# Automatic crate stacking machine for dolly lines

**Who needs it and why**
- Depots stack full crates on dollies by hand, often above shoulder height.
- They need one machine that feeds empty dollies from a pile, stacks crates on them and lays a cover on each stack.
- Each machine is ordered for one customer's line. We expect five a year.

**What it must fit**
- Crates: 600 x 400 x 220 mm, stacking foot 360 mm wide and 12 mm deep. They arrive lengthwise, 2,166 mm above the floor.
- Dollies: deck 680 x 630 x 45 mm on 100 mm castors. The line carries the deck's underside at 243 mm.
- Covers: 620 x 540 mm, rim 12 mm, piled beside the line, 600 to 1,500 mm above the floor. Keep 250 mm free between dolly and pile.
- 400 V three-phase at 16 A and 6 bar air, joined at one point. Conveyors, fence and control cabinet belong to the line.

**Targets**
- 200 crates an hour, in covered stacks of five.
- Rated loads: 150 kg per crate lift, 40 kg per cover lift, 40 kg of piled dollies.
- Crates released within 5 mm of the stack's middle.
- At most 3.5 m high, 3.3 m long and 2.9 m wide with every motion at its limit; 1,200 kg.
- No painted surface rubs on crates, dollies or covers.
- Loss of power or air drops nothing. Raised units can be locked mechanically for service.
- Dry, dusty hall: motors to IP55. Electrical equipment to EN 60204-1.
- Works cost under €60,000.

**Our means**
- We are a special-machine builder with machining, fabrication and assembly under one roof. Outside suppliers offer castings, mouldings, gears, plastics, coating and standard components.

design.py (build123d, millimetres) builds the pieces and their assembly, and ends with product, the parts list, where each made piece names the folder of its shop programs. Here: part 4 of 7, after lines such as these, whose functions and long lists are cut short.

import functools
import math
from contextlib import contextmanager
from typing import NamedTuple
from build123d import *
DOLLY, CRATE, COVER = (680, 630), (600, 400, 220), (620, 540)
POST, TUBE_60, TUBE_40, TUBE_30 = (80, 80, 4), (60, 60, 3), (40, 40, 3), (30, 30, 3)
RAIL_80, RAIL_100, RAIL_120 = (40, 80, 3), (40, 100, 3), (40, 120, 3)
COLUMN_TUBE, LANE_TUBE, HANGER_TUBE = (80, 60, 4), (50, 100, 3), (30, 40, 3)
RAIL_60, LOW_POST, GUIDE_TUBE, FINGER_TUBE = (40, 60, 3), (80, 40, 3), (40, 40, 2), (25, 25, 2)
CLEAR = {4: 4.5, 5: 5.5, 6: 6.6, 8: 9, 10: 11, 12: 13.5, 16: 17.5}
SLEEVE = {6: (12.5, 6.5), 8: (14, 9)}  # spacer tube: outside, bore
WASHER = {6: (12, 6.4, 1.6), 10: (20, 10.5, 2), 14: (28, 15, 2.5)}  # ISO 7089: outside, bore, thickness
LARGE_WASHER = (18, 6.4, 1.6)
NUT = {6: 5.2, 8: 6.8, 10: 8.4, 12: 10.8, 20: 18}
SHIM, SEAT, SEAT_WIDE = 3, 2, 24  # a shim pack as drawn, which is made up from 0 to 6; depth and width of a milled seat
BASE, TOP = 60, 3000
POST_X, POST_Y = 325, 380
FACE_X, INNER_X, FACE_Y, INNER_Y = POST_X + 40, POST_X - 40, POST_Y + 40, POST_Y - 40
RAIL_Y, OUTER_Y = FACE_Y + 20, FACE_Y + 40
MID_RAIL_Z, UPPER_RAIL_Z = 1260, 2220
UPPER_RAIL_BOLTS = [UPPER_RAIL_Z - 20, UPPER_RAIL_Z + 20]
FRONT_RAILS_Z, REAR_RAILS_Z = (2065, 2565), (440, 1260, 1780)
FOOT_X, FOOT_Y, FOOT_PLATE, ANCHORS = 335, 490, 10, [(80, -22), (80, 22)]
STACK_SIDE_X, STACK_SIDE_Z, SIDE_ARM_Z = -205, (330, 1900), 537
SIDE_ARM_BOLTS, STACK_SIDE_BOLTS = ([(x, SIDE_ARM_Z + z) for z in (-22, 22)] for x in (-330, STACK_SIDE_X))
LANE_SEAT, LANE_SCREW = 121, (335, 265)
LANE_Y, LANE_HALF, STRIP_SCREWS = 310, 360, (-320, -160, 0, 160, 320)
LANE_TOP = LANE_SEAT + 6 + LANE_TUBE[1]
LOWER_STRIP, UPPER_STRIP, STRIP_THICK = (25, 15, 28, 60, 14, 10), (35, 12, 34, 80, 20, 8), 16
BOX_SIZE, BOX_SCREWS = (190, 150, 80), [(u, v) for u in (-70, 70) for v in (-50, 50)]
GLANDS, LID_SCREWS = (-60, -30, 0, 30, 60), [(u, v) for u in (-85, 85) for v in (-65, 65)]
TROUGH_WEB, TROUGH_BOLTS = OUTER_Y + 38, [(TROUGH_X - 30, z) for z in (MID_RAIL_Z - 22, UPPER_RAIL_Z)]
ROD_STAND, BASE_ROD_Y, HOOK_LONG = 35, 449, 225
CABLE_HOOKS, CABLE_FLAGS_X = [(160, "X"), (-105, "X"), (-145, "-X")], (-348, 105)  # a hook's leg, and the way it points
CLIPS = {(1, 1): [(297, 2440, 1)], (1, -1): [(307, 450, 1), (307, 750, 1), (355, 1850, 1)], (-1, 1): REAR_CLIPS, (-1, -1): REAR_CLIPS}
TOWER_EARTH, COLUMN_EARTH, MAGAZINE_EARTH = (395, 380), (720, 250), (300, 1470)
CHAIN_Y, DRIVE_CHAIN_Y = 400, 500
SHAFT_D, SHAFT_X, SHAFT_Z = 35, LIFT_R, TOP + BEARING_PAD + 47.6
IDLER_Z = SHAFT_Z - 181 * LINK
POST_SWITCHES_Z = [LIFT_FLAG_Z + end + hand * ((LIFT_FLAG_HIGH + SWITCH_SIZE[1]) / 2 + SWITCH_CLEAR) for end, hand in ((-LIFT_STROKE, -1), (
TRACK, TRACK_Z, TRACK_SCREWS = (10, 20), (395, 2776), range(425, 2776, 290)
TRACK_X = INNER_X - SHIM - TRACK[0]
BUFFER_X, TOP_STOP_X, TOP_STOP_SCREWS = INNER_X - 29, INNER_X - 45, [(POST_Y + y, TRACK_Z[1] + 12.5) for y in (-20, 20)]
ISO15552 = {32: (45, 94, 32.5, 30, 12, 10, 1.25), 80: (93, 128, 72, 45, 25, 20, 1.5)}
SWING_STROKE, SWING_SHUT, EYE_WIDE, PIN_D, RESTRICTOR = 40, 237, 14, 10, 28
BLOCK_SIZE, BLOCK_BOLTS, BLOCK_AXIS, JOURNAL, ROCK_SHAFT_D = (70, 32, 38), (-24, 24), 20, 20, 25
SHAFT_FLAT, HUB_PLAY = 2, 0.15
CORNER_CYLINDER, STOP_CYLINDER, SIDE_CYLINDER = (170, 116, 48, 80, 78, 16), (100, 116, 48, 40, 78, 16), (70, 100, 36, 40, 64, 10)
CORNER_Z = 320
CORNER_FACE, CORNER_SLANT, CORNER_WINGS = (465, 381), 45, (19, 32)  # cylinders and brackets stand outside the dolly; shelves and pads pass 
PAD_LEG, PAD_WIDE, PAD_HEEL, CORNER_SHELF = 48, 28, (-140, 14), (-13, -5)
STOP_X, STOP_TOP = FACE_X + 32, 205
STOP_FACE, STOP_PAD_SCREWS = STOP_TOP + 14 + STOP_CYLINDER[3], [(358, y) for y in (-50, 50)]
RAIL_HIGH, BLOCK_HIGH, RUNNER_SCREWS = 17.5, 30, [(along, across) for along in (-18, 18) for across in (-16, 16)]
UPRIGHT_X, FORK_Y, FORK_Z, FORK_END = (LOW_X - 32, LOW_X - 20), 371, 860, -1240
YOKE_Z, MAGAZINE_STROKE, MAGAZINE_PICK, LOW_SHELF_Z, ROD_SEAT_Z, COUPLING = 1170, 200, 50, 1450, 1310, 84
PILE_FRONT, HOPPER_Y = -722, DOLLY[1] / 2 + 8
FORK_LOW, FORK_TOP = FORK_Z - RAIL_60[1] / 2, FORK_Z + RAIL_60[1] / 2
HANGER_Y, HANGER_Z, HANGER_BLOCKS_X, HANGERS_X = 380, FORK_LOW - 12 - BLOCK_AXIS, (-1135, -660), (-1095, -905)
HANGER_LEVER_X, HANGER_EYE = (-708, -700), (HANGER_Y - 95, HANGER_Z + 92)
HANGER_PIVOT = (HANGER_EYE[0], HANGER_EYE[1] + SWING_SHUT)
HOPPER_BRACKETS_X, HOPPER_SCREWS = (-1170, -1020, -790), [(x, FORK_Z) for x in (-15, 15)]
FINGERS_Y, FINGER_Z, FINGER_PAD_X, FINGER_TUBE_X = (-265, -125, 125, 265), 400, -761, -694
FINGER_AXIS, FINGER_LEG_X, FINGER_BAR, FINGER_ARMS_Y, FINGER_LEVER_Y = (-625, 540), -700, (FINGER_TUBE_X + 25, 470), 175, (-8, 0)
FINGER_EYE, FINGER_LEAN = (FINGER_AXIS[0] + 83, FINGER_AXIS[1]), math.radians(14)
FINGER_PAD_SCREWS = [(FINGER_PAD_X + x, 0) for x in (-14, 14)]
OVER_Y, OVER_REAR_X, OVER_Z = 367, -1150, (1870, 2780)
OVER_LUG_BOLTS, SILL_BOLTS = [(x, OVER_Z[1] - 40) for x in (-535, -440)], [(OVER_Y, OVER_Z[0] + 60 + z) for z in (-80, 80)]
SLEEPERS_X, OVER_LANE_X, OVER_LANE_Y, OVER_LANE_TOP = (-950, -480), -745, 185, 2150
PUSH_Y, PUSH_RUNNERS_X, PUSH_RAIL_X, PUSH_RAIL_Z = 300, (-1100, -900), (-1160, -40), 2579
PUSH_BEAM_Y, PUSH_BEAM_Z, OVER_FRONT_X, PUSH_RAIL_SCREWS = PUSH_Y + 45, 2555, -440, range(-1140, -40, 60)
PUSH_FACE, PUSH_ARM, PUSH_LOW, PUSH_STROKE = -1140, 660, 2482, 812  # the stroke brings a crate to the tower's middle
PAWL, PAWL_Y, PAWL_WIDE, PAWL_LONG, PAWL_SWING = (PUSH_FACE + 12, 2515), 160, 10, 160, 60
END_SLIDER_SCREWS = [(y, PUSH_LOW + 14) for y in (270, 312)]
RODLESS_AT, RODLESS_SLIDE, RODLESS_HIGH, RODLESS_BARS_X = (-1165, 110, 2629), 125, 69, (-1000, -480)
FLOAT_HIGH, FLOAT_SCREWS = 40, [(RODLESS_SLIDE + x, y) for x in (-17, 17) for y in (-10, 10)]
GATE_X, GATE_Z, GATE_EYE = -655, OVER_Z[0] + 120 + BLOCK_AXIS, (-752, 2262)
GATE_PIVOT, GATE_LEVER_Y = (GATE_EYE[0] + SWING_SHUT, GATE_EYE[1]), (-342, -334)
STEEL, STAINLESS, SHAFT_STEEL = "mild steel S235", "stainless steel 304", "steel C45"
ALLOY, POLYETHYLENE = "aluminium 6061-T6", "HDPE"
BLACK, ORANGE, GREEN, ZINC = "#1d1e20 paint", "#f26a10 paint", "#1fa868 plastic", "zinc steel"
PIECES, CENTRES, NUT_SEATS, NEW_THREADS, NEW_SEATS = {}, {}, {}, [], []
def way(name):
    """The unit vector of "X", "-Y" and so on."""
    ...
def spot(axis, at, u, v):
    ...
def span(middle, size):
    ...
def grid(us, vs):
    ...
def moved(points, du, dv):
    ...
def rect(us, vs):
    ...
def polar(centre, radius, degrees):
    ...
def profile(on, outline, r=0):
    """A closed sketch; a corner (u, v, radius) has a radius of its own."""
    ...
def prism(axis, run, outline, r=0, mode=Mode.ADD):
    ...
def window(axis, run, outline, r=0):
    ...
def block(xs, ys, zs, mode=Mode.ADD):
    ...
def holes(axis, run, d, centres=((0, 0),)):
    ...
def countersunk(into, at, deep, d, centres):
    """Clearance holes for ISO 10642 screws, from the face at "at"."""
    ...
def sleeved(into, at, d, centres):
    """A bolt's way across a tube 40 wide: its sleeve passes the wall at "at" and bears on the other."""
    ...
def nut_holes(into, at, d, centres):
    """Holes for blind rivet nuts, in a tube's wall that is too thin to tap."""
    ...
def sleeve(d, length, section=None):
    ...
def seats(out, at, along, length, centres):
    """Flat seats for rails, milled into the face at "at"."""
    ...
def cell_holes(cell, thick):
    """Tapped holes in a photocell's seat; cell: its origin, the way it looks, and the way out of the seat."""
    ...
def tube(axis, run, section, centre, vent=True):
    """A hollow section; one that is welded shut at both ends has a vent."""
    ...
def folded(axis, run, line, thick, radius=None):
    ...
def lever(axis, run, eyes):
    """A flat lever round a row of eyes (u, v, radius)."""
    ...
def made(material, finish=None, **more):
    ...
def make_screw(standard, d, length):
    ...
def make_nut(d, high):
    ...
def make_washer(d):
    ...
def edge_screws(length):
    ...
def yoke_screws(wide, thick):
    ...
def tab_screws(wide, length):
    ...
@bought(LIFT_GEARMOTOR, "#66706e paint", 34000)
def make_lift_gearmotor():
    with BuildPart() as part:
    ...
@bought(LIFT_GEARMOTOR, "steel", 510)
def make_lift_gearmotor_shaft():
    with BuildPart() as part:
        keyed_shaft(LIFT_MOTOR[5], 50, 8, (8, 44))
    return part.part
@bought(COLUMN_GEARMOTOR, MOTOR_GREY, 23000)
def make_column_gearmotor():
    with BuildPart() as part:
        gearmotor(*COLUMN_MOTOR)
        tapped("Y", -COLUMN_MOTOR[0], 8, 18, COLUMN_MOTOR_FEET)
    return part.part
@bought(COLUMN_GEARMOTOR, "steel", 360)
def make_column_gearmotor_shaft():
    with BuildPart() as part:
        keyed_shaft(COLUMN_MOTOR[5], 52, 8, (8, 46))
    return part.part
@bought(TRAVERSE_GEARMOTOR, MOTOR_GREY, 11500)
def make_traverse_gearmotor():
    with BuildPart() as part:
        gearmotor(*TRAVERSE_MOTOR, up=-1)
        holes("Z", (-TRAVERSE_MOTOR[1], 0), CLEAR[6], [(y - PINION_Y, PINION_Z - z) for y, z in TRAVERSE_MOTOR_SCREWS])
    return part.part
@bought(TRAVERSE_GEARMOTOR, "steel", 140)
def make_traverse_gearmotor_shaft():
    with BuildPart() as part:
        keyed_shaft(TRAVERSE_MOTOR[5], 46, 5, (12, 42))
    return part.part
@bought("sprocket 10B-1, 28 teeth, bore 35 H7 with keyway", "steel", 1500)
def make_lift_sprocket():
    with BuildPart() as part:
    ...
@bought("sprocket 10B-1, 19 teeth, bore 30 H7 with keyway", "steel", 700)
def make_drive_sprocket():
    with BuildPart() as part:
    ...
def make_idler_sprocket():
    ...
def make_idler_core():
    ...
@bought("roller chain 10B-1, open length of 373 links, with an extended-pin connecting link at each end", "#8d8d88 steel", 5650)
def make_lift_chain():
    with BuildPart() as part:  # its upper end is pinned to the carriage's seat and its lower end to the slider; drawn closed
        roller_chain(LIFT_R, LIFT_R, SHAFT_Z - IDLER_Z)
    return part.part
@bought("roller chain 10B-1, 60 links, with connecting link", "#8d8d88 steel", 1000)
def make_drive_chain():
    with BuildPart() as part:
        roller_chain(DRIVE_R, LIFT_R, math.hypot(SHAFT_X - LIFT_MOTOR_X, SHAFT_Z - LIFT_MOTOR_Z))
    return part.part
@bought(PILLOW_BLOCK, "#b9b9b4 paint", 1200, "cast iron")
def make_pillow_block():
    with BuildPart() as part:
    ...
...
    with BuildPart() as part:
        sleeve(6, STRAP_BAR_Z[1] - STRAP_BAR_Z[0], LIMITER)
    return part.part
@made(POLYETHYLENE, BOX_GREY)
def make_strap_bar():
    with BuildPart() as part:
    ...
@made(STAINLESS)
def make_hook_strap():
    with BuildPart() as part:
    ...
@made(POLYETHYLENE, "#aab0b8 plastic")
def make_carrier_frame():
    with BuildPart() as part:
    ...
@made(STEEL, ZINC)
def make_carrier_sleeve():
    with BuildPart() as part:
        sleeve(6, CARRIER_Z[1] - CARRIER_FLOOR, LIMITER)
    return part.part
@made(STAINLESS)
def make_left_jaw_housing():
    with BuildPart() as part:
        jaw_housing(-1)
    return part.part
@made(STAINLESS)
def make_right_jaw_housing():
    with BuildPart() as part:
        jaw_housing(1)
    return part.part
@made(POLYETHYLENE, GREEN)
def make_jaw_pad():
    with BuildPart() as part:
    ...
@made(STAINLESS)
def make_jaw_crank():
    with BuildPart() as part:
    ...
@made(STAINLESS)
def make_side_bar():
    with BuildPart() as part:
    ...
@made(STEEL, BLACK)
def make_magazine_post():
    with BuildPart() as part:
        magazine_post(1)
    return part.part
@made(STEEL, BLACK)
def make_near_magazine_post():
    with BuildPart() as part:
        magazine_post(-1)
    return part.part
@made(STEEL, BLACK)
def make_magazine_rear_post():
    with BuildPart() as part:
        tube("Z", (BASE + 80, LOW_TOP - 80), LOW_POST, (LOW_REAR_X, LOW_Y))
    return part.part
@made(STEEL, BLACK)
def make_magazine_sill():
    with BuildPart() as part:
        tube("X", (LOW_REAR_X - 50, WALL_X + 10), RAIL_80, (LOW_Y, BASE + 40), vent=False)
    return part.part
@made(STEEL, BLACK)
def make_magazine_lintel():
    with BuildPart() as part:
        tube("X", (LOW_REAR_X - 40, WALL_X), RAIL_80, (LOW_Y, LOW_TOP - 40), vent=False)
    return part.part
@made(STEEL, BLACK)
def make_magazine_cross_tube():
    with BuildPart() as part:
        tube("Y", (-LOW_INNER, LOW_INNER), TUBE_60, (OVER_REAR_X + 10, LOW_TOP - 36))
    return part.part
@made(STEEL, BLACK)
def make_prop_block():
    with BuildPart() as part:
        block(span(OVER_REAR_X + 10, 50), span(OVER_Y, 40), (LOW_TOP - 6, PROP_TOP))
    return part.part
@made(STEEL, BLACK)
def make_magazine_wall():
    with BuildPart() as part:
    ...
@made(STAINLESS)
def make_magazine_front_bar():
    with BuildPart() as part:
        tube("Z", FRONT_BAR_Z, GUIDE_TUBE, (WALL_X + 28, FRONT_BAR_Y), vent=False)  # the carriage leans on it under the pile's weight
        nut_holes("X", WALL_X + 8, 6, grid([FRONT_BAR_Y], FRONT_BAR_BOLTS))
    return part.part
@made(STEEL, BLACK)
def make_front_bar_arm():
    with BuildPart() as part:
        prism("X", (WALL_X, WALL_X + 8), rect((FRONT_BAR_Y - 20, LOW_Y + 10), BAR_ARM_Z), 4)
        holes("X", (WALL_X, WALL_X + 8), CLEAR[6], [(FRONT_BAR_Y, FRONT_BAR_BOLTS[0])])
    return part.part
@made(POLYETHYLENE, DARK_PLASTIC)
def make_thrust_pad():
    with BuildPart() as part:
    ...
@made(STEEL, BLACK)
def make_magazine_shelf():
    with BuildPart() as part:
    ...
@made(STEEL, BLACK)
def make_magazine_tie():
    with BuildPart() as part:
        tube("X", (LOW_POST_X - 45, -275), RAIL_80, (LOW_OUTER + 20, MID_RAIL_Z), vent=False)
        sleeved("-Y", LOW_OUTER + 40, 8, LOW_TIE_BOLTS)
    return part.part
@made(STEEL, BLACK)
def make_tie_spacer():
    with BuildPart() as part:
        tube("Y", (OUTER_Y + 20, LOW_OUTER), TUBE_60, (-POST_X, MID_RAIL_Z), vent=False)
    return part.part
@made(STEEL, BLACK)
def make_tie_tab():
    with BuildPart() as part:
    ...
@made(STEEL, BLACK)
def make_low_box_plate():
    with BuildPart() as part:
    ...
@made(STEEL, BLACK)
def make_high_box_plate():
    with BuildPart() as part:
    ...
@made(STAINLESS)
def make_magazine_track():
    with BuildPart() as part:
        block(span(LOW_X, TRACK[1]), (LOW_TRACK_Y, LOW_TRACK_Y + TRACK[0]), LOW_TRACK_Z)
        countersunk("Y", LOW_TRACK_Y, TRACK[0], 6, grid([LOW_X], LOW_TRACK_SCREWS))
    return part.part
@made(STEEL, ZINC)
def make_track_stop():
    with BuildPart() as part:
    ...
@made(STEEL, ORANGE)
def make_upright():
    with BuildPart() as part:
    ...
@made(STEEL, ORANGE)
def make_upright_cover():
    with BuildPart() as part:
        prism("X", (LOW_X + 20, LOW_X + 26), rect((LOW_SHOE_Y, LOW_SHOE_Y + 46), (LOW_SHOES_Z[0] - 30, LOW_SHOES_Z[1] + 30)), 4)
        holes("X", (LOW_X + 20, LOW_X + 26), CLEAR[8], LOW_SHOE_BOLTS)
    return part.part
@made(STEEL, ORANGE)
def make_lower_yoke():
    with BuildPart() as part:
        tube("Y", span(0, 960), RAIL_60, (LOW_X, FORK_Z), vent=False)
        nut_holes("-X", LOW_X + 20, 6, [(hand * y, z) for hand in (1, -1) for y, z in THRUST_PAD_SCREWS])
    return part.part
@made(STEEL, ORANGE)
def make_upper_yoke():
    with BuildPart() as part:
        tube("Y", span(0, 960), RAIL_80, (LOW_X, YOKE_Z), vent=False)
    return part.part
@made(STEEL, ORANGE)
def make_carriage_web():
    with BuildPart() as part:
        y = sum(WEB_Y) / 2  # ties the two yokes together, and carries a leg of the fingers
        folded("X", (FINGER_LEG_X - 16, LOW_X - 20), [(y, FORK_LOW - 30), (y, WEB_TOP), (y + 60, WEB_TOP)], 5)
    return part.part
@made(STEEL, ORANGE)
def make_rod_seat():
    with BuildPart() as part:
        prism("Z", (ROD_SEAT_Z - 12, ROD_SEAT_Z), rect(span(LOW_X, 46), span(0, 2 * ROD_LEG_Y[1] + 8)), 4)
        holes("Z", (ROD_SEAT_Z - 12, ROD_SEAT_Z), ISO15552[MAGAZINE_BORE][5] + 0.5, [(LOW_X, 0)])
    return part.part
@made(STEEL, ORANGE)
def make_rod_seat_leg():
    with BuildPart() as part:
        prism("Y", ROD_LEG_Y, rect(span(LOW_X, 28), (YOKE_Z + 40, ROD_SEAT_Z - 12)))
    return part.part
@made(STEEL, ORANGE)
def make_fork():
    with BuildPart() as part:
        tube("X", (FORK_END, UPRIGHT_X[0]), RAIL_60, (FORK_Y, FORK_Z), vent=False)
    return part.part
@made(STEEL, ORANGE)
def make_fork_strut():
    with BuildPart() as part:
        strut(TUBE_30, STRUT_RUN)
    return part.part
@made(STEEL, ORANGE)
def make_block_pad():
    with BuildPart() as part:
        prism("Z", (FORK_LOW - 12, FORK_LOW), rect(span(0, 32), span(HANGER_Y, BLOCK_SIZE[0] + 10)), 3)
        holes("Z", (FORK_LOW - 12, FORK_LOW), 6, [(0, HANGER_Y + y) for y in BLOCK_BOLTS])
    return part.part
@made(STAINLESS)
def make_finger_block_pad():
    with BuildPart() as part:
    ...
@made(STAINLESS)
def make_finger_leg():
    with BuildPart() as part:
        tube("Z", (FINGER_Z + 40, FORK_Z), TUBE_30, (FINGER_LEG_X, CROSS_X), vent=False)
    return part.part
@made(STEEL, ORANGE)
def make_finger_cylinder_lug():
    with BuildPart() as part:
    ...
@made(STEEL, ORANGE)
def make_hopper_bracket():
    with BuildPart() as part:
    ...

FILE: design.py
@made(STEEL, ORANGE)
def make_cylinder_stub():
    with BuildPart() as part:
        tube("X", (HANGER_LEVER_X[1], UPRIGHT_X[1]), TUBE_40, (HANGER_PIVOT[0], YOKE_Z))
    return part.part


@made(STEEL, ORANGE)
def make_hanger_cylinder_lug():
    with BuildPart() as part:
        y, z = HANGER_PIVOT
        prism("X", HANGER_LEVER_X, [(y - 14, z - 14, 11), (y + 14, z - 14, 11), (y + 24, YOKE_Z + 24, 4), (y - 24, YOKE_Z + 24, 4)])
        holes("X", HANGER_LEVER_X, 8, [HANGER_PIVOT])
    return part.part


def hopper(sy):
    """A side sheet with its top and its rear end flared outward; the two flares meet in a mitre. Its front end is turned inward, and stops the pile."""
    y, front, back, low, top, flare, reach, lip = sy * (HOPPER_Y + 1.5), PILE_FRONT - 6.5, -1215, FORK_LOW - 5, 1200, 20, 130, 60
    prism("Y", span(y, 3), rect((back, front), (low, top)))
    folded("X", (back, front), [(y, top), (y, top + 4), polar((y, top + 4), lip, 90 - sy * flare)], 3)
    folded("Z", (low, top), [(back, y), (back - 4, y), polar((back - 4, y), reach, 180 - sy * flare)], 3)
    folded("Z", (low, top), [(front, y), (front + 8, y), (front + 8, y - sy * 60)], 3)
    rise, out = polar((0, 0), 1, flare)
    for along, across, long in ((Vector(-rise, sy * out, 0), way("Z"), reach), (Vector(0, sy * out, rise), way("-X"), lip)):
        on = Plane((back - 4, y, top + 4), x_dir=along, z_dir=along.cross(across))
        extrude(profile(on, [(4, -4), (long, -4), (long, long * rise - 1.5), (4, 4 * rise - 1.5)]), 1.5, both=True)
    holes("Y", span(y, 3), CLEAR[6], [screw for x in HOPPER_BRACKETS_X for screw in moved(HOPPER_SCREWS, x, 0)])


@made(STAINLESS)
def make_near_hopper_sheet():
    with BuildPart() as part:
        hopper(-1)
    return part.part


@made(STAINLESS)
def make_far_hopper_sheet():
    with BuildPart() as part:
        hopper(1)
    return part.part


@made(STAINLESS)
def make_hanger():
    with BuildPart() as part:
        tube("Z", (430, HANGER_Z + 20), HANGER_TUBE, (0, HANGER_Y), vent=False)
        holes("X", span(0, 30), ROCK_SHAFT_D + HUB_PLAY, [(HANGER_Y, HANGER_Z)])
    return part.part


@made(STAINLESS)
def make_paddle():
    with BuildPart() as part:
        y, lip = HANGER_Y - 21.5, FINGER_Z + 20.5  # its lip reaches 30 under the deck, and runs on past the pile's middle
        folded("X", (HANGERS_X[0] - 25, HANGERS_X[1] + 25), [(y, 565), (y, lip), (DOLLY[1] / 2 - 30, lip)], 3)
    return part.part


@made(STAINLESS)
def make_hanger_lever():
    with BuildPart() as part:
        lever("X", HANGER_LEVER_X, [(HANGER_Y, HANGER_Z, 20), (HANGER_Y - 65, HANGER_Z + 8, 14), (*HANGER_EYE, 13)])
        hub_bore("X", HANGER_LEVER_X, (HANGER_Y, HANGER_Z))
        holes("X", HANGER_LEVER_X, 8, [HANGER_EYE])
    return part.part


@made(STAINLESS)
def make_finger_lever():
    with BuildPart() as part:
        lever("Y", FINGER_LEVER_Y, [(*FINGER_AXIS, 20), (*FINGER_EYE, 13)])  # swings the fingers out ahead of the pile
        hub_bore("Y", FINGER_LEVER_Y, FINGER_AXIS)
        holes("Y", FINGER_LEVER_Y, 8, [FINGER_EYE])
    return part.part


@made(STAINLESS)
def make_finger_bar():
    with BuildPart() as part:
        tube("Y", span(0, 570), FINGER_TUBE, FINGER_BAR, vent=False)
    return part.part


@made(STAINLESS)
def make_finger_arm():
    with BuildPart() as part:
        (x, z), (bar_x, bar_z) = FINGER_AXIS, FINGER_BAR
        prism("Y", span(FINGER_ARMS_Y, 8), [(bar_x + 12.5, bar_z - 10), (x, bar_z - 10, 15), (x + 22, z - 10, 15), (x + 22, z + 22, 18), (x - 22, z + 22, 18), (bar_x + 12.5, bar_z + 14)])
        hub_bore("Y", span(FINGER_ARMS_Y, 8), FINGER_AXIS)
    return part.part


@made(STAINLESS)
def make_finger_tube():
    with BuildPart() as part:
        tube("Z", (FINGER_Z + 30, FINGER_AXIS[1] + 50), FINGER_TUBE, (FINGER_TUBE_X, 0), vent=False)
    return part.part


@made(STAINLESS)
def make_finger():
    with BuildPart() as part:
        x, z = FINGER_TUBE_X - 14.5, FINGER_Z - 2
        folded("Y", span(0, 30), [(x, z + 75), (x, z + 20), (x - 20, z), (FINGER_PAD_X - 26, z)], 4)
        holes("Z", span(z, 4), 6, FINGER_PAD_SCREWS)
    return part.part


@made(POLYETHYLENE, GREEN)
def make_finger_pad():
    with BuildPart() as part:
        prism("Z", (FINGER_Z, FINGER_Z + 22), rect(span(FINGER_PAD_X, 58), span(0, 50)), 8)
        countersunk("-Z", FINGER_Z + 22, 22, 6, FINGER_PAD_SCREWS)
    return part.part


# ---------------------------------------------------------------- Overhead infeed


@made(STEEL, BLACK)
def make_overhead_post():
    with BuildPart() as part:
        tube("Z", (OVER_Z[0], OVER_Z[1] + 10), TUBE_60, (OVER_REAR_X, OVER_Y), vent=False)
    return part.part


@made(STEEL, BLACK)
def make_prop_plate():
    with BuildPart() as part:
        prism("Z", (OVER_Z[0] - 15, OVER_Z[0]), rect(span(OVER_REAR_X, 56), span(OVER_Y, 56)), 5)
        holes("Z", (OVER_Z[0] - 15, OVER_Z[0]), 16, [(OVER_REAR_X, OVER_Y)])
    return part.part


@made(STEEL, BLACK)
def make_overhead_top_rail():
    with BuildPart() as part:
        tube("X", (OVER_REAR_X + 30, -FACE_X - 2), RAIL_80, (OVER_Y, OVER_Z[1] - 40), vent=False)
        nut_holes("-Y", OVER_Y + 20, 8, OVER_LUG_BOLTS)
    return part.part


@made(STEEL, BLACK)
def make_overhead_lug():
    with BuildPart() as part:
        run, z = (OVER_Y + 20, OVER_Y + 28), OVER_Z[1] - 40
        half = [(-FACE_X, 52, 0), (-FACE_X - 30, 52), (-FACE_X - 55, 34), (OVER_LUG_BOLTS[0][0] - 25, 34)]
        prism("Y", run, [(x, z + hand * up, *r) for hand in (1, -1) for x, up, *r in half[::hand]], 5)
        holes("Y", run, CLEAR[8], OVER_LUG_BOLTS)
    return part.part


@made(STEEL, BLACK)
def make_sill_end_plate():
    with BuildPart() as part:
        run = (-FACE_X - 8, -FACE_X)
        prism("X", run, rect(span(OVER_Y, 50), (SILL_BOLTS[0][1] - 14, SILL_BOLTS[1][1] + 14)), 5)
        holes("X", run, CLEAR[8], SILL_BOLTS)
    return part.part


@made(STEEL, BLACK)
def make_overhead_sill():
    with BuildPart() as part:
        tube("X", (OVER_REAR_X + 30, -FACE_X - 8), RAIL_120, (OVER_Y, OVER_Z[0] + 60), vent=False)
        nut_holes("-Z", OVER_Z[0] + 120, 6, [(GATE_X + x, OVER_Y) for x in BLOCK_BOLTS] + grid(SLEEPERS_X, [OVER_Y]))
    return part.part


@made(STEEL, BLACK)
def make_overhead_rear_tube():
    with BuildPart() as part:
        tube("Y", (30 - OVER_Y, OVER_Y - 30), RAIL_80, (OVER_REAR_X, OVER_Z[1] - 40))
    return part.part


@made(STEEL, BLACK)
def make_overhead_front_tube():
    with BuildPart() as part:
        tube("Y", (20 - OVER_Y, OVER_Y - 20), RAIL_80, (OVER_FRONT_X, OVER_Z[1] - 40))
    return part.part


@made(STEEL, BLACK)
def make_pusher_beam():
    with BuildPart() as part:
        tube("X", (OVER_REAR_X + 30, OVER_FRONT_X + 30), RAIL_100, (PUSH_BEAM_Y, PUSH_BEAM_Z + 50), vent=False)
    return part.part


@made(STEEL, BLACK)
def make_beam_hanger():
    with BuildPart() as part:
        tube("Z", (PUSH_BEAM_Z + 100, OVER_Z[1] - 80), TUBE_40, (OVER_FRONT_X, PUSH_BEAM_Y), vent=False)
    return part.part


@made(STEEL, BLACK)
def make_rail_bar():
    with BuildPart() as part:
        run = (PUSH_RAIL_Z - SEAT, PUSH_RAIL_Z - SEAT + 20)
        block(PUSH_RAIL_X, span(PUSH_Y, 50), run)
        seats(*PUSH_SEAT)
        holes("Z", run, 5, grid(PUSH_RAIL_SCREWS, [PUSH_Y]))
    return part.part


@made(STEEL, BLACK)
def make_cylinder_bar():
    with BuildPart() as part:
        _, y, z = RODLESS_AT
        block(span(0, 40), (20 - PUSH_BEAM_Y, PUSH_BEAM_Y - 20), (z, z + 12))
        holes("Z", (z, z + 12), CLEAR[6], grid([0], span(y, 30)))
    return part.part


@made(STEEL, BLACK)
def make_sleeper():
    with BuildPart() as part:
        tube("Y", span(0, 2 * OVER_Y + 38), TUBE_40, (0, OVER_Z[0] + 140), vent=False)
        sleeved("-Z", OVER_Z[0] + 160, 6, grid([0], (-OVER_Y, OVER_Y)))
        nut_holes("-Z", OVER_Z[0] + 160, 8, grid([0], (-100, 100)))  # for the line's belt
    return part.part


@made(STEEL, BLACK)
def make_overhead_lane_beam():
    with BuildPart() as part:
        tube("X", span(OVER_LANE_X, 2 * LANE_HALF), RAIL_120, (OVER_LANE_Y, OVER_LANE_TOP - 60), vent=False)
        nut_holes("-Z", OVER_LANE_TOP, 6, [(OVER_LANE_X + x, OVER_LANE_Y) for x in STRIP_SCREWS])
    return part.part


@made(POLYETHYLENE, GREEN)
def make_upper_wear_strip():
    with BuildPart() as part:
        wear_strip(UPPER_STRIP, OVER_LANE_X, OVER_LANE_Y, OVER_LANE_TOP)
    return part.part


@made(STAINLESS)
def make_tall_side_guard():
    with BuildPart() as part:
        x, low, shoulder, top = SLEEPERS_X[1], OVER_Z[0] + 160, 2220, 2455
        prism("Y", (-OVER_Y - 18, -OVER_Y - 10), [(x - 20, low, 0), (x + 20, low, 0), (x + 20, top), (x, top), (x, shoulder + 20), (x - 20, shoulder)], 4)
    return part.part


@made(STAINLESS)
def make_short_side_guard():
    with BuildPart() as part:
        block(span(SLEEPERS_X[0], 40), (-OVER_Y - 18, -OVER_Y - 10), (OVER_Z[0] + 160, 2185))
    return part.part


@made(STEEL, BLACK)
def make_photocell_arm():
    with BuildPart() as part:
        prism("Y", (-OVER_Y - 30, -OVER_Y - 24), rect((OVER_CELL[0][0], OVER_REAR_X - 30), span(0, 54)))
    return part.part


@made(STEEL, BLACK)
def make_photocell_tab():
    with BuildPart() as part:
        x, y, z = OVER_CELL[0]
        prism("X", (x - 6, x), rect((-OVER_Y - 30, y + 8), span(z, 74)))
        cell_holes(OVER_CELL, 6)
    return part.part


@made(STEEL, BLACK)
def make_height_cell_tab():
    with BuildPart() as part:
        x, y, z = HEIGHT_CELL[0]
        prism("X", (x, x + 6), rect((y - 25, OVER_Y + 30), span(z, 54)))
        cell_holes(HEIGHT_CELL, 6)
    return part.part


@made(STEEL, BLACK)
def make_gate_cell_shelf():
    with BuildPart() as part:
        x, y, z = GATE_CELL[0]
        prism("Z", (z - 6, z), rect((x - 27, -FACE_X), span(y, 54)))
        cell_holes(GATE_CELL, 6)
    return part.part


PUSH_TOP, DRIVER_Z, DRIVER_SCREWS = PUSH_RAIL_Z - BLOCK_HIGH, RODLESS_AT[2] - RODLESS_HIGH - FLOAT_HIGH, moved(FLOAT_SCREWS, *RODLESS_AT[:2])


def pusher_arm(sy):
    folded("X", (PUSH_FACE, PUSH_FACE + PUSH_ARM), [(sy * (PUSH_Y - 30), PUSH_TOP - 2.5), (sy * (PUSH_Y + 32.5), PUSH_TOP - 2.5), (sy * (PUSH_Y + 32.5), PUSH_LOW)], 5)
    window("Y", span(sy * (PUSH_Y + 32.5), 5), [(PUSH_FACE, PUSH_LOW), (PUSH_FACE + 110, PUSH_LOW), (PUSH_FACE + 50, PUSH_LOW + 30), (PUSH_FACE, PUSH_LOW + 30)])
    holes("Z", (PUSH_TOP - 5, PUSH_TOP), CLEAR[5], [screw for x in PUSH_RUNNERS_X for screw in moved(RUNNER_SCREWS, x, sy * PUSH_Y)])


@made(STEEL, ORANGE)
def make_near_pusher_arm():
    with BuildPart() as part:
        pusher_arm(-1)
    return part.part


@made(STEEL, ORANGE)
def make_far_pusher_arm():
    with BuildPart() as part:
        pusher_arm(1)
    return part.part


@made(STEEL, ORANGE)
def make_pusher_plate():
    with BuildPart() as part:
        run = (PUSH_FACE - 10, PUSH_FACE)  # it backs the pawl
        prism("X", run, rect(span(0, 2 * PUSH_Y + 70), (PUSH_LOW, PUSH_TOP)), 2)
        holes("X", run, 6, [(hand * y, z) for hand in (1, -1) for y, z in END_SLIDER_SCREWS])
    return part.part


@made(POLYETHYLENE, GREEN)
def make_end_slider():
    with BuildPart() as part:
        prism("X", (PUSH_FACE, PUSH_FACE + 35), rect((PUSH_Y - 50, OVER_Y - 31), (PUSH_LOW, PUSH_LOW + 28)), 5)  # fends the pusher off the posts
        countersunk("-X", PUSH_FACE + 35, 35, 6, END_SLIDER_SCREWS)
    return part.part


@made(STEEL, ORANGE)
def make_pusher_driver():
    with BuildPart() as part:
        prism("Z", (DRIVER_Z - 10, DRIVER_Z), rect((PUSH_FACE, RODLESS_AT[0] + RODLESS_SLIDE + 30), span(RODLESS_AT[1], 50)), 4)
        holes("Z", (DRIVER_Z - 10, DRIVER_Z), CLEAR[6], DRIVER_SCREWS)
    return part.part


@made(STEEL, ORANGE)
def make_pawl_lug():
    with BuildPart() as part:
        (x, z), run = PAWL, (PAWL_WIDE / 2 + 1, PAWL_WIDE / 2 + 7)
        prism("Y", run, [(PUSH_FACE, z - 20), (x + 13, z - 13, 10), (x + 13, z + 13, 10), (PUSH_FACE, z + 20)])
        holes("Y", run, CLEAR[8], [PAWL])
    return part.part


@made(STEEL, ZINC)
def make_pawl_sleeve():
    with BuildPart() as part:
        sleeve(8, PAWL_WIDE + 2)
    return part.part


@made(STAINLESS)
def make_pawl():
    with BuildPart() as part:
        (x, z), slope = PAWL, math.tan(math.radians(90 - PAWL_SWING))  # a crate lifts it from behind, and it falls back
        heel = z + (x - PUSH_FACE) * math.tan(math.radians(PAWL_SWING / 2))
        prism("Y", span(0, PAWL_WIDE), [(PUSH_FACE, z - PAWL_LONG + 50), (PUSH_FACE + 14, z - PAWL_LONG), (PUSH_FACE + 28, z - PAWL_LONG), (PUSH_FACE + 28, heel + 28 * slope), (PUSH_FACE, heel, 20)], 5)
        holes("Y", span(0, PAWL_WIDE), SLEEVE[8][0] + 0.3, [PAWL])
    return part.part


@made(STAINLESS, "#303134 stainless steel")
def make_gate_lever():
    with BuildPart() as part:
        outline = [(19, -19, 15), (19, 60, 20), (0, 165, 20), (-62, 285, 6), (-130, 280, 6), (-86, 165, 30), (-55, 60, 20), (-17, -19, 15)]
        prism("Y", GATE_LEVER_Y, [(GATE_X + x, GATE_Z + z, r) for x, z, r in outline])
        hub_bore("Y", GATE_LEVER_Y, (GATE_X, GATE_Z))
        holes("Y", GATE_LEVER_Y, 8, [GATE_EYE])
    return part.part


@made(STAINLESS)
def make_gate_lever_cheek():
    with BuildPart() as part:
        run = (GATE_LEVER_Y[0] - 4, GATE_LEVER_Y[0])  # doubles the lever's root
        lever("Y", run, [(GATE_X, GATE_Z, 18), (GATE_X - 25, GATE_Z + 95, 32), (GATE_X - 58, GATE_Z + 150, 14)])
        hub_bore("Y", run, (GATE_X, GATE_Z))
    return part.part


@made(STAINLESS)
def make_gate_finger():
    with BuildPart() as part:
        lever("Y", span(0, 8), [(GATE_X, GATE_Z, 22), (GATE_X + 180, GATE_Z - 80, 16), (GATE_X + 255, GATE_Z - 55, 16), (GATE_X + 270, OVER_LANE_TOP - 5, 15)])  # rises 30 above the lane while the lift is away
        hub_bore("Y", span(0, 8), (GATE_X, GATE_Z))
    return part.part


@made(STAINLESS)
def make_gate_cylinder_lug():
    with BuildPart() as part:
        (x, z), face, low = GATE_PIVOT, SLEEPERS_X[1] - 20, OVER_Z[0] + 126
        run = (GATE_LEVER_Y[0] - EYE_WIDE - 8, GATE_LEVER_Y[0] - EYE_WIDE)
        prism("Y", run, [(face, low), (face, z + 14, 11), (x - 14, z + 14, 11), (x - 14, z - 50), (face - 55, low + 60), (face - 55, low, 20)])
        holes("Y", run, 8, [GATE_PIVOT])
    return part.part


# ---------------------------------------------------------------- Placing, joining and the order of assembly

COPIES, BODIES, JOINS, STEPS, JOINTS, LOOPS, DRIVES = {}, {"frame": []}, [], [[]], [], [], []
FRAME_STACK, CYLINDERS, SOCKETS, CHAINS, PLACES = ["frame"], {}, {}, {}, {}


class Side(NamedTuple):
    """Where a copy goes: mirrored to the other end or side of the layout, then moved."""
    sx: int = 1
    sy: int = 1
    place: Location = Location()

    def point(self, p):
        return (self.place * Pos(self.sx * p.X, self.sy * p.Y, p.Z)).position

    def way(self, v):
        return self.point(v) - self.point(Vector())


HERE, FAR, NEAR = [Side()], [Side()], [Side(1, -1)]
SIDES, ENDS, CORNERS = FAR + NEAR, [Side(), Side(-1, 1)], [Side(sx, sy) for sx in (1, -1) for sy in (1, -1)]


def shifted(shifts, sides=HERE):
    return [Side(side.sx, side.sy, side.place * Pos(side.sx * x, side.sy * y, z)) for side in sides for x, y, z in shifts]


def frame(origin, x, z):
    """The place of a unit that is drawn about its own axes."""
    return [Side(place=Location(Plane(tuple(origin), *(way(v) if isinstance(v, str) else v for v in (x, z)))))]


@contextmanager
def body(name):
    FRAME_STACK.append(name)
    yield
    FRAME_STACK.pop()


@contextmanager
def group(name, came, travel=None):
    """What is put inside is built on the bench, and then comes in as one."""
    STEPS.append([])
    yield
    steps = STEPS.pop()
    STEPS[-1] += [{"group": name, "steps": steps}, {"put": ["@" + name], **({"path": came} if travel is None else {"from": way(came), "travel": travel})}]


def new_copy(name, shape, location, on=None):
    COPIES.setdefault(name, []).append(location * shape)
    copy = f"{name}-{len(COPIES[name])}"
    BODIES.setdefault(on or FRAME_STACK[-1], []).append(copy)
    PLACES[copy] = location, on or FRAME_STACK[-1]
    return copy

def placed(make, side, on=None):
    """A copy on the other hand is the same piece turned over about its own plane of symmetry."""
    shape, signs = make(), [side.sx, side.sy, 1]
    if side.sx * side.sy < 0:
        off = [abs(v) for v in shape.center()]
        signs[off.index(min(off))] *= -1
    turn = {(1, 1, 1): Rot(0, 0, 0), (-1, -1, 1): Rot(0, 0, 180), (1, -1, -1): Rot(180, 0, 0), (-1, 1, -1): Rot(0, 180, 0)}[tuple(signs)]
    return new_copy(make.name, shape, side.place * Pos(Side(side.sx, side.sy).point(CENTRES[make.name])) * turn, on)


def solid(copy):
    name, _, number = copy.rpartition("-")
    return COPIES[name][int(number) - 1]


@functools.cache
def extent(copy):
    box = solid(copy).bounding_box(optimal=False)
    return tuple(zip(box.min, box.max))


def join(copy, makes, how):
    """Joins a copy to those copies of these pieces that it touches."""
    for other in [f"{make.name}-{k + 1}" for make in makes for k in range(len(COPIES[make.name]))]:
        if all(a[0] < b[1] + 0.2 and b[0] < a[1] + 0.2 for a, b in zip(extent(copy), extent(other))) and solid(copy).distance_to(solid(other)) < 0.15:
            JOINS.append([copy, other, how])


def put(make, came, sides=HERE, travel=150, weld=(), press=(), path=None):
    """Puts a copy at each side. Welds are MIG fillets on steel and TIG fillets on stainless."""
    for side in sides:
        copy = placed(make, side)
        join(copy, weld, "weld")
        join(copy, press, "press")
        if path:
            STEPS[-1].append({"put": [copy], "path": [side.way(Vector(move)) for move in path]})
        else:
            STEPS[-1].append({"put": [copy], "in_place": came} if came == "threaded" else {"put": [copy], "from": side.way(way(came)), "travel": travel})
    return copy


def unit(fixed, moving, on, sides, came, travel=150, out=0):
    """A bought unit: its fixed part, and its moving part on another body, run out along its X."""
    pair = [placed(fixed, sides[0]), placed(moving, Side(place=sides[0].place * Pos(out, 0, 0)), on)]
    STEPS[-1].append({"put": pair, "from": way(came) if isinstance(came, str) else came, "travel": travel})
    return pair


def standard(name, what, shape, into, at, centres, sides, travel):
    PIECES[name] = {"bought": what}
    for side in sides:
        out = -side.way(way(into))
        copies = [new_copy(name, shape, Location(Plane(side.point(spot(into, at, *centre)), z_dir=out))) for centre in centres]
        STEPS[-1].append({"put": copies, "from": out, "travel": travel})


CAP, HEX, BUTTON, SUNK, GRUB, STUD = "ISO4762", "ISO4017", "ISO7380", "ISO10642", "ISO4026", "ROD"
SCREW_NAMES = {CAP: "Cap screw", HEX: "Hex bolt", BUTTON: "Button screw", SUNK: "Countersunk screw", GRUB: "Set screw", STUD: "Levelling stud"}


def screws(kind, d, length, into, at, centres, sides=HERE):
    """Screws whose heads bear on the face at "at". All are set with medium threadlocker."""
    standard(f"{SCREW_NAMES[kind]} M{d}x{length}", f"{kind} M{d}x{length}", make_screw(kind, d, length), into, at, centres, sides, length + 5)


def then(*moves, steps=1):
    """Adds further moves to the way out of the last steps."""
    for step in STEPS[-1][-steps:]:
        step["path"] = [step.pop("from") * step.pop("travel"), *map(Vector, moves)]


def nuts(d, into, at, centres, sides=HERE, travel=20):
    standard(f"Nut M{d}", f"ISO4032 M{d}", make_nut(d, NUT[d]), into, at, centres, sides, travel)


def washers(d, into, at, centres, sides=HERE):
    """Under heads and nuts that would bear on plastic or over a slot. Gives the face that these then bear on."""
    standard(f"Washer M{d}", f"ISO7089 M{d}", make_washer(d), into, at, centres, sides, 12)
    return at - WASHER[d][2] * sum(way(into))


def rivet_nuts(*makes):
    """Sets a blind rivet nut in each seat of these pieces that is still empty."""
    for copy in [copy for make in makes for copy in PLACES if copy.rpartition("-")[0] == make.name]:
        (place, on), sets = PLACES.pop(copy), {}
        for d, at, out in NUT_SEATS[copy.rpartition("-")[0]]:
            at, out = Side(place=place).point(at), Side(place=place).way(out)
            nut = placed({6: make_small_rivet_nut, 8: make_large_rivet_nut}[d], Side(place=Location(Plane(at, z_dir=out))), on)
            JOINS.append([nut, copy, "crimp"])
            sets.setdefault(tuple(round(v) for v in out), []).append(nut)
        STEPS[-1] += [{"put": copies, "from": out, "travel": 20} for out, copies in sets.items()]


def sleeves(make, into, at, centres, sides=HERE, travel=45):
    """Spacer tubes whose outer ends lie at "at"."""
    for side in sides:
        out = -side.way(way(into))
        copies = [placed(make, Side(place=Location(Plane(side.point(spot(into, at, *centre)), z_dir=out)))) for centre in centres]
        STEPS[-1].append({"put": copies, "from": out, "travel": travel})


def lock_nut(bore, at, sides, travel=None):
    d, pitch = ISO15552[bore][5:]
    standard(f"Rod nut M{d}", f"ISO4035 M{d}x{pitch}", make_nut(d, d / 2), "-X", at, [(0, 0)], sides, travel or 1.5 * d)


def joint(name, kind, on, at, axis, travel=None, **more):
    JOINTS.append({"name": name, "type": kind, "on": on, "moves": name, "at": Vector(at), "axis": way(axis) if isinstance(axis, str) else axis, **({"range": list(travel)} if travel else {}), **more})


def drive(name, by, rated, peak, speed, **more):
    DRIVES.append({"joint": name, "by": by, "rated": rated, "peak": peak, "speed": speed, **more})


def thrust(bore, kind="rod"):
    """Newtons at 6 bar on the rod's side and on the full piston."""
    rod = {"guided": bore / 2, "rodless": 0}[kind] if kind != "rod" else ISO15552[bore][4]
    return round(0.6 * math.pi / 4 * (bore ** 2 - rod ** 2)), round(0.6 * math.pi / 4 * bore ** 2)


def air_slide(name, makes, at, came, bore, stroke, out, speed, travel=150, kind="rod"):
    """A cylinder that pushes a body straight along its own X."""
    pair = unit(*makes, name, at, came, travel, out)
    CYLINDERS[name] = FRAME_STACK[-1], at[0], bore, stroke, kind
    joint(name, "slide", FRAME_STACK[-1], at[0].point(Vector()), at[0].way(way("X")), (-out, stroke - out))
    drive(name, pair, *thrust(bore, kind), speed)


def air_lever(name, centre, pivot, eye, normal, ports, came, pin_side=1, pin_ways=((), ()), path=None):
    """A rock shaft and the cylinder that swings between its pivot and the lever's eye. normal points from the lever to the eye, and ports the way that the fittings face."""
    on, along, apart = FRAME_STACK[-1], (eye - pivot).normalized(), (eye - pivot).length
    turned = abs(normal.dot(ports)) > 0.9
    at = frame(pivot - along * SWING_PIVOT, along, ports if turned else normal if normal.cross(along).dot(ports) > 0 else -normal)
    with body(name + " cylinder"):
        pair = unit(make_turned_swing_cylinder if turned else make_swing_cylinder, make_swing_cylinder_rod, name + " rod", at, came, 100, apart - SWING_SHUT)
        if path:
            STEPS[-1][-1] = {"put": pair, "path": path}
    for owner, point, out, moves in zip((on, name), (pivot, eye), (normal * pin_side, normal), pin_ways):
        with body(owner):
            put(make_shoulder_screw, "Z", frame(point - out * EYE_WIDE / 2, along, out), 30)
            if moves:
                then(*moves)
    arm = (eye - centre) - normal * (eye - centre).dot(normal)
    stroke = lambda angle: (eye - arm + arm.rotate(Axis((0, 0, 0), normal), angle) - pivot).length - SWING_SHUT
    hand = 1 if abs(stroke(1) - SWING_STROKE / 2) < abs(stroke(0) - SWING_STROKE / 2) else -1
    swing = next(angle for angle in range(1, 90) if not 0 < stroke(hand * (angle + 1)) < SWING_STROKE)
    joint(name, "hinge", on, centre, normal * hand, (0, swing))
    joint(name + " cylinder", "hinge", on, pivot, normal)
    joint(name + " rod", "slide", name + " cylinder", eye, along, (round(SWING_SHUT - apart, 1), round(SWING_SHUT + SWING_STROKE - apart, 1)))
    LOOPS.append({"between": [name + " rod", name], "at": eye, "axis": normal})
    lever_arm = abs(arm.cross(along).dot(normal)) / 1000
    drive(name, pair, *(round(force * lever_arm) for force in thrust(32)), 2 * swing)
    CYLINDERS[name] = name + " cylinder", at[0], 32, SWING_STROKE, "turned" if turned else "rod"


def feet(points, headings, top, plate=make_square_foot_plate):
    """Levelling feet under lugs whose upper face is at top. Each plate's anchor holes lie toward its heading."""
    for point, heading in zip(points, headings):
        with group(f"foot {len(COPIES.get('Lock nut M20', [])) + 1}", "-Z", 160):
            put(plate, "Z", [Side(place=Location((*point, 0), heading))])
            screws(STUD, 20, 150, "-Z", 150.5, [point])
            standard("Lock nut M20", "ISO4035 M20", make_nut(20, 10), "-Z", FOOT_PLATE, [point], HERE, 145)
            nuts(20, "Z", top - 10, [point], travel=20)
            STEPS[-1][-1].update({"from": way("Z"), "travel": 130})
        nuts(20, "-Z", top, [point], travel=100)


def plugs(make, tubes, ends):
    """ends: the middle of each tube's end, the way out of it, and the way of the section's first side."""
    for origin, out, first in ends:
        put(make, "Z", frame(origin, first, out), 20, press=tubes)


def sockets(name, at, points, out):
    """Where cables or tubes leave a unit: body, point and way out."""
    SOCKETS[name] = [(FRAME_STACK[-1], at[0].point(Vector(point)), at[0].way(way(out))) for point in points]


def geared_motor(name, makes, sizes, rotor, at, came, up=1):
    _, deep, motor_d, reach, rise, _ = sizes
    sockets(name, at, [(reach * 0.52 + 62, up * (rise + motor_d / 2 + 22), z) for z in span(-deep / 2, 40)], "X")
    return unit(*makes, rotor, at, came)


def earth(name, at):
    """A bonding point on a spot that is masked from the paint."""
    put(make_ring_terminal, "Z", at, 20)
    screws(HEX, 6, 10, "-Z", 1.5, [(0, 0)], at)
    sockets(name, at, [(22, 0, 4)], "X")


def cable_clips(places):
    put(make_cable_clip, "Z", places, 20)
    screws(BUTTON, 4, 8, "-Z", 3, [(0, 0)], places)


def terminal_box(name, origin, x, z, make=make_terminal_box):
    at = frame(origin, x, z)
    if hand := {make_beam_terminal_box: 1, make_post_terminal_box: -1}.get(make):
        sockets(name + " side", at, [(hand * (BOX_SIZE[0] / 2 + 22), *SIDE_GLAND)], "X" if hand > 0 else "-X")
    sockets(name, at, [(x, -BOX_SIZE[1] / 2 - 22, 30) for x in GLANDS], "-Y")
    put(make, "Z", at)
    screws(CAP, 5, 10, "-Z", 4, BOX_SCREWS, at)
    put(make_terminal_box_lid, "Z", at, 30)
    screws(CAP, 4, 25, "-Z", BOX_SIZE[2] - 5, LID_SCREWS, at)


def seat_of(cell):
    return frame(cell[0], *map(Vector, cell[1:]))


def photocell(name, cell, came="Z"):
    at = seat_of(cell)
    put(make_photocell, came, at, 30)
    screws(CAP, 4, 30, "-Z", 22, PHOTOCELL_SCREWS, at)
    sockets(name, at, [(0, -40, 11)], "-Y")


def limit_switch(name, at):
    put(make_limit_switch, "Z", at, 30)
    screws(BUTTON, 4, 20, "-Z", 12, SWITCH_SCREWS, at)
    sockets(name, at, [(0, -20, 6)], "-Y")


def hang_energy_chain(makes, sizes, at, fixed, moving):
    """The screws of each end go with the body that the end is fixed to."""
    half, wide, _, left, right, free = sizes
    CHAINS[moving] = fixed, at[0], sizes
    STEPS[-1].append({"put": [placed(make, at[0], on) for make, on in zip(makes, (fixed, moving))], "in_place": "threaded"})  # it is laid in link by link
    for hand, strand in ((-1, left), (1, right)):
        with body(moving if hand == free else fixed):
            screws(BUTTON, 4, 8, "X" if hand > 0 else "-X", hand * (half - 3), tab_screws(wide, strand), at)


def rail_screws(axis, runners, places, drive_in):
    """A screw in every hole of a rail: every second one at a time, with the last two ball blocks run between these."""
    first = len(COPIES["Ball block"]) - 1
    for row in (places[::2], places[1::2]):
        drive_in(row)
        STEPS[-1][-1]["aside"] = {f"Ball block-{first + k}": way(axis) * shift for k, at in enumerate(runners) if (shift := row.step / 2 - (at - row[0]) % row.step)}


def mirrored(side, *point):
    return side.point(Vector(*point))


def build_tower():
    posts = (make_far_front_post, make_far_rear_post, make_near_front_post, make_near_rear_post)
    put(make_far_front_post, "Z")
    put(make_base_rail, "Y", FAR, weld=posts[:1])
    put(make_far_rear_post, "-Y", weld=[make_base_rail])
    put(make_base_cross_tube, "-Y", weld=posts[:2])
    put(make_near_front_post, "-Y", weld=[make_base_cross_tube])
    put(make_base_rail, "Y", NEAR, weld=posts[:3])
    put(make_near_rear_post, "Y", weld=[make_base_rail])
    put(make_lane_stub, "-Y", CORNERS[2:], weld=posts)
    put(make_far_mid_rail, "Y", weld=posts)
    put(make_near_mid_rail, "-Y", weld=posts)
    put(make_tie_pad, "Y", SIDES, weld=[make_far_mid_rail, make_near_mid_rail])
    put(make_top_rail, "Y", SIDES, weld=posts)
    put(make_header, "X", ENDS, weld=[*posts, make_top_rail])
    put(make_cross_rail, "X", shifted([(0, 0, z) for z in FRONT_RAILS_Z]) + shifted([(0, 0, z) for z in REAR_RAILS_Z], ENDS[1:]), weld=posts)
    put(make_bearing_pad, "Z", SIDES, weld=[make_top_rail])
    put(make_idler_lug, "Z", SIDES, weld=[make_base_rail])
    put(make_motor_shelf, "Y", weld=[make_top_rail])
    put(make_shelf_gusset, "X", weld=[make_motor_shelf])
    put(make_buffer_seat, "-X", CORNERS, weld=posts)
    put(make_foot_lug, "-Z", [frame((sx * FOOT_X, sy * FOOT_Y, 0), Vector(0, sy, 0), "Z")[0] for sx, sy, _ in CORNERS], weld=[make_base_rail])
    put(make_box_plate, "X", weld=posts)
    put(make_front_corner_bracket, "X", SIDES, weld=posts)
    put(make_rear_corner_bracket, "X", CORNERS[2:], weld=posts)
    put(make_stop_plate, "X", weld=[make_base_cross_tube])
    put(make_head_chain_anchor, "X", weld=posts)
    put(make_cable_rod, "Z", [frame((x, -BASE_ROD_Y, BASE + 100), "X", "Z")[0] for x in (-165, 165)], weld=[make_base_rail])
    put(make_cable_hook, "Z", shifted([(HOOK_LONG / 2, 0, 0)], [frame((x, BASE_ROD_Y, BASE + 100), out, "Z")[0] for x, out in CABLE_HOOKS]), weld=[make_base_rail])
    put(make_cable_flag, "Y", shifted([(x, 0, 0) for x in CABLE_FLAGS_X]), weld=[make_cable_hook])
    put(make_photocell_stand, "Z", weld=[make_base_rail])
    put(make_cable_rod, "Z", [frame((x, -RAIL_Y - 5, MID_RAIL_Z - 40), "X", "-Z")[0] for x in (-165, 165)], weld=[make_near_mid_rail])
    put(make_cable_rod, "Z", [frame((FACE_X + 40, 0, z), "Y", "X")[0] for z in FRONT_RAILS_Z], weld=[make_cross_rail])
    put(make_overhead_lug, "-X", SIDES, weld=posts)
    put(make_gate_cell_shelf, "-X", weld=posts)

    feet([(sx * FOOT_X, sy * FOOT_Y) for sx, sy, _ in CORNERS], (175, -90, 105, -90), BASE)
    rivet_nuts(*posts, make_base_cross_tube, make_lane_stub, make_far_mid_rail, make_top_rail)
    put(make_far_upper_rail, "Y")
    rivet_nuts(make_far_upper_rail)
    with group("near upper rail", "-Y", 150):
        put(make_near_upper_rail, "-Y")
        put(make_cable_rod, "Z", [frame((x, -RAIL_Y - 5, UPPER_RAIL_Z - 40), "X", "-Z")[0] for x in (-165, 165)], weld=[make_near_upper_rail])
    sleeves(make_large_sleeve, "-Y", OUTER_Y, grid([POST_X], UPPER_RAIL_BOLTS), CORNERS)
    screws(HEX, 8, 55, "-Y", OUTER_Y, grid([POST_X], UPPER_RAIL_BOLTS), CORNERS)
    plugs(make_post_plug, posts, [((sx * POST_X, sy * POST_Y, TOP), "Z", "X") for sx, sy, _ in CORNERS])
    rail_ends = lambda z: [((sx * FACE_X, sy * RAIL_Y, z), Vector(sx, 0, 0), "Y") for sx, sy, _ in CORNERS]
    plugs(make_base_rail_plug, [make_base_rail], rail_ends(BASE + 50))
    plugs(make_rail_plug, [make_far_mid_rail, make_near_mid_rail, make_far_upper_rail, make_near_upper_rail], [end for end in rail_ends(MID_RAIL_Z) + rail_ends(UPPER_RAIL_Z) if end[0] != (FACE_X, -RAIL_Y, MID_RAIL_Z)])
    plugs(make_cross_rail_plug, [make_cross_rail], [((FACE_X + 20, sy * FACE_Y, z), Vector(0, sy, 0), "X") for sy in (1, -1) for z in FRONT_RAILS_Z])
    sleeves(make_trough_sleeve, "-Y", TROUGH_WEB, TROUGH_BOLTS)
    with group("cable trough", "Y", 150):
        put(make_cable_trough, "Y")
        put(make_lift_chain_anchor, "-Y", weld=[make_cable_trough])
    screws(HEX, 6, 55, "-Y", TROUGH_WEB + 3, TROUGH_BOLTS)
    put(make_buffer, "Z", shifted([(sx * BUFFER_X, sy * POST_Y, TRACK_Z[0]) for sx, sy, _ in CORNERS]), 20)
    sleeves(make_shim_pack, "X", INNER_X - SHIM, grid([POST_Y], TRACK_SCREWS), CORNERS, 20)
    put(make_lift_track, "-X", CORNERS, 60)
    screws(SUNK, 6, 25, "X", TRACK_X, grid([POST_Y], TRACK_SCREWS), CORNERS)
    for side, name in zip(SIDES, ("far stack side guide", "near stack side guide")):
        with group(name, [side.way(Vector(0, -200, 0)), Vector(0, 0, 2800)]):
            put(make_stack_side_guide, "Z", [Side(place=Pos(STACK_SIDE_X, 0, 0) * Rot(0, 0, 90 - 90 * side.sy) * Pos(-STACK_SIDE_X, 0, 0))])
            rivet_nuts(make_stack_side_guide)
    sleeves(make_small_sleeve, "-Y", OUTER_Y, [(STACK_SIDE_X, MID_RAIL_Z)], SIDES)
    screws(HEX, 6, 55, "-Y", OUTER_Y, [(STACK_SIDE_X, MID_RAIL_Z)], SIDES)
    put(make_side_guide_arm, "Y", SIDES, 60)
    screws(HEX, 6, 25, "-Y", FACE_Y + 8, SIDE_ARM_BOLTS + STACK_SIDE_BOLTS, SIDES)
    for z, name in zip(POST_SWITCHES_Z, ("lower post switch", "upper post switch")):
        limit_switch(name, frame((INNER_X + 15, INNER_Y, z), "X", "-Y"))
    for sy, name in ((1, "far idler"), (-1, "near idler")):
        at = frame((SHAFT_X, sy * CHAIN_Y, IDLER_Z), Vector(0, 0, sy), Vector(0, sy, 0))
        unit(make_idler_core, make_idler_sprocket, name, at, "Z")
        screws(HEX, 16, 55, "Z", -12, [(0, 0)], at)
        joint(name, "hinge", "frame", (SHAFT_X, sy * CHAIN_Y, IDLER_Z), "Y")
    cable_clips([frame((x, sy * FACE_Y, z), Vector(hand, 0, 0), Vector(0, sy, 0))[0] for (_, sy), clips in CLIPS.items() for x, z, hand in clips])
    earth("tower earth", frame((-TOWER_EARTH[0], -TOWER_EARTH[1], CORNER_Z + CORNER_CYLINDER[1] / 2 + 8), "-Y", "Z"))


def build_lane():
    for side, name in zip(SIDES, ("far lane rail", "near lane rail")):
        ends = [side, Side(-1, side.sy)]
        with group(name, [Vector(0, 0, 10), Vector(900, 0, 0)]):
            put(make_lane_rail, "Z", [side])
            put(make_lane_rail_end, "X", ends, weld=[make_lane_rail])
            put(make_lane_foot, "-Z", ends, weld=[make_lane_rail])
            rivet_nuts(make_lane_rail)
            put(make_wear_strip, "Z", [side])
            screws(SUNK, 6, 30, "-Z", LANE_TOP + 16, grid(STRIP_SCREWS, [LANE_Y]), [side])
    screws(BUTTON, 6, 20, "-Z", LANE_SEAT + 6, [LANE_SCREW], CORNERS)
    for (sx, sy, _), name in zip(CORNERS, ("far front centring", "near front centring", "far rear centring", "near rear centring")):
        out = CORNER_CYLINDER[3] * (name == "near front centring")
        (x, y), (dx, dy) = CORNER_FACE, polar((0, 0), -1, CORNER_SLANT)
        along = Vector(sx * dx, sy * dy, 0)
        at = frame((sx * x, sy * y, CORNER_Z), along, along.cross(way("Z")))
        yoke = shifted([(out, 0, 0)], at)
        handed = lambda y: [Side(place=yoke[0].place * Pos(0, y, 0) * Rot(90 - 90 * sx * sy, 0, 0) * Pos(0, -y, 0))]  # turned over for the other hand
        with group(name, [-along * 300]):
            air_slide(name, (make_corner_cylinder, make_corner_cylinder_yoke), at, "Z", 32, CORNER_CYLINDER[3], out, 200, kind="guided")
            with body(name):
                with group(name + " bracket", [along * 50]):
                    put(make_corner_plate, "X", handed(0))
                    put(make_corner_shelf, "X", handed(sum(CORNER_SHELF) / 2), weld=[make_corner_plate])
                screws(CAP, 6, 12, "-X", 17, yoke_screws(*CORNER_CYLINDER[1:3]), yoke)
                notch = shifted([(NOTCH[0], 0, sx * sy * NOTCH[1])], yoke)
                put(make_corner_pad, "Y", notch)
                screws(SUNK, 6, 35, "-Y", 20, CORNER_PAD_SCREWS, notch)
        screws(CAP, 6, 16, "-Y", CORNER_CYLINDER[1] / 2 + 8, edge_screws(CORNER_CYLINDER[0]), at)
    at = frame((STOP_X, 0, STOP_TOP), "Z", "X")
    air_slide("centre stop", (make_stop_cylinder, make_stop_cylinder_yoke), at, "X", 32, STOP_CYLINDER[3], STOP_CYLINDER[3], 200, kind="guided")
    screws(SUNK, 6, 20, "X", FACE_X, STOP_SCREWS)
    with body("centre stop"):
        put(make_stop_bracket, "Z")
        screws(BUTTON, 6, 16, "-Z", STOP_FACE + 6, STOP_YOKE_SCREWS)
        put(make_stop_pad, "Z")
        screws(SUNK, 6, 25, "-Z", STOP_FACE + 22, STOP_PAD_SCREWS)
    photocell("lane photocell", BASE_CELL)


def bearing_blocks(ends, along, up, make=make_bearing_block):
    """One on each end of a rock shaft; ends: the middle of each block's base."""
    at = [frame(end, along, up)[0] for end in ends]
    for side, other in zip(at, ends[::-1]):
        put(make, "Y" if side.way(way("Y")).dot(Vector(other) - side.point(Vector())) < 0 else "-Y", [side], 40)
    sleeves(make_block_sleeve, "-Z", BLOCK_SIZE[2], grid(BLOCK_BOLTS, [0]), at)
    return at


def large_washers(blocks):
    """On the sleeves of bearing blocks. Gives the face that heads or nuts then bear on."""
    face = BLOCK_SIZE[2] + LARGE_WASHER[2]
    sleeves(make_large_washer, "-Z", face, grid(BLOCK_BOLTS, [0]), blocks, 12)
    return face


def bolt_down(blocks, length=55):
    screws(CAP, 6, length, "-Z", large_washers(blocks), grid(BLOCK_BOLTS, [0]), blocks)
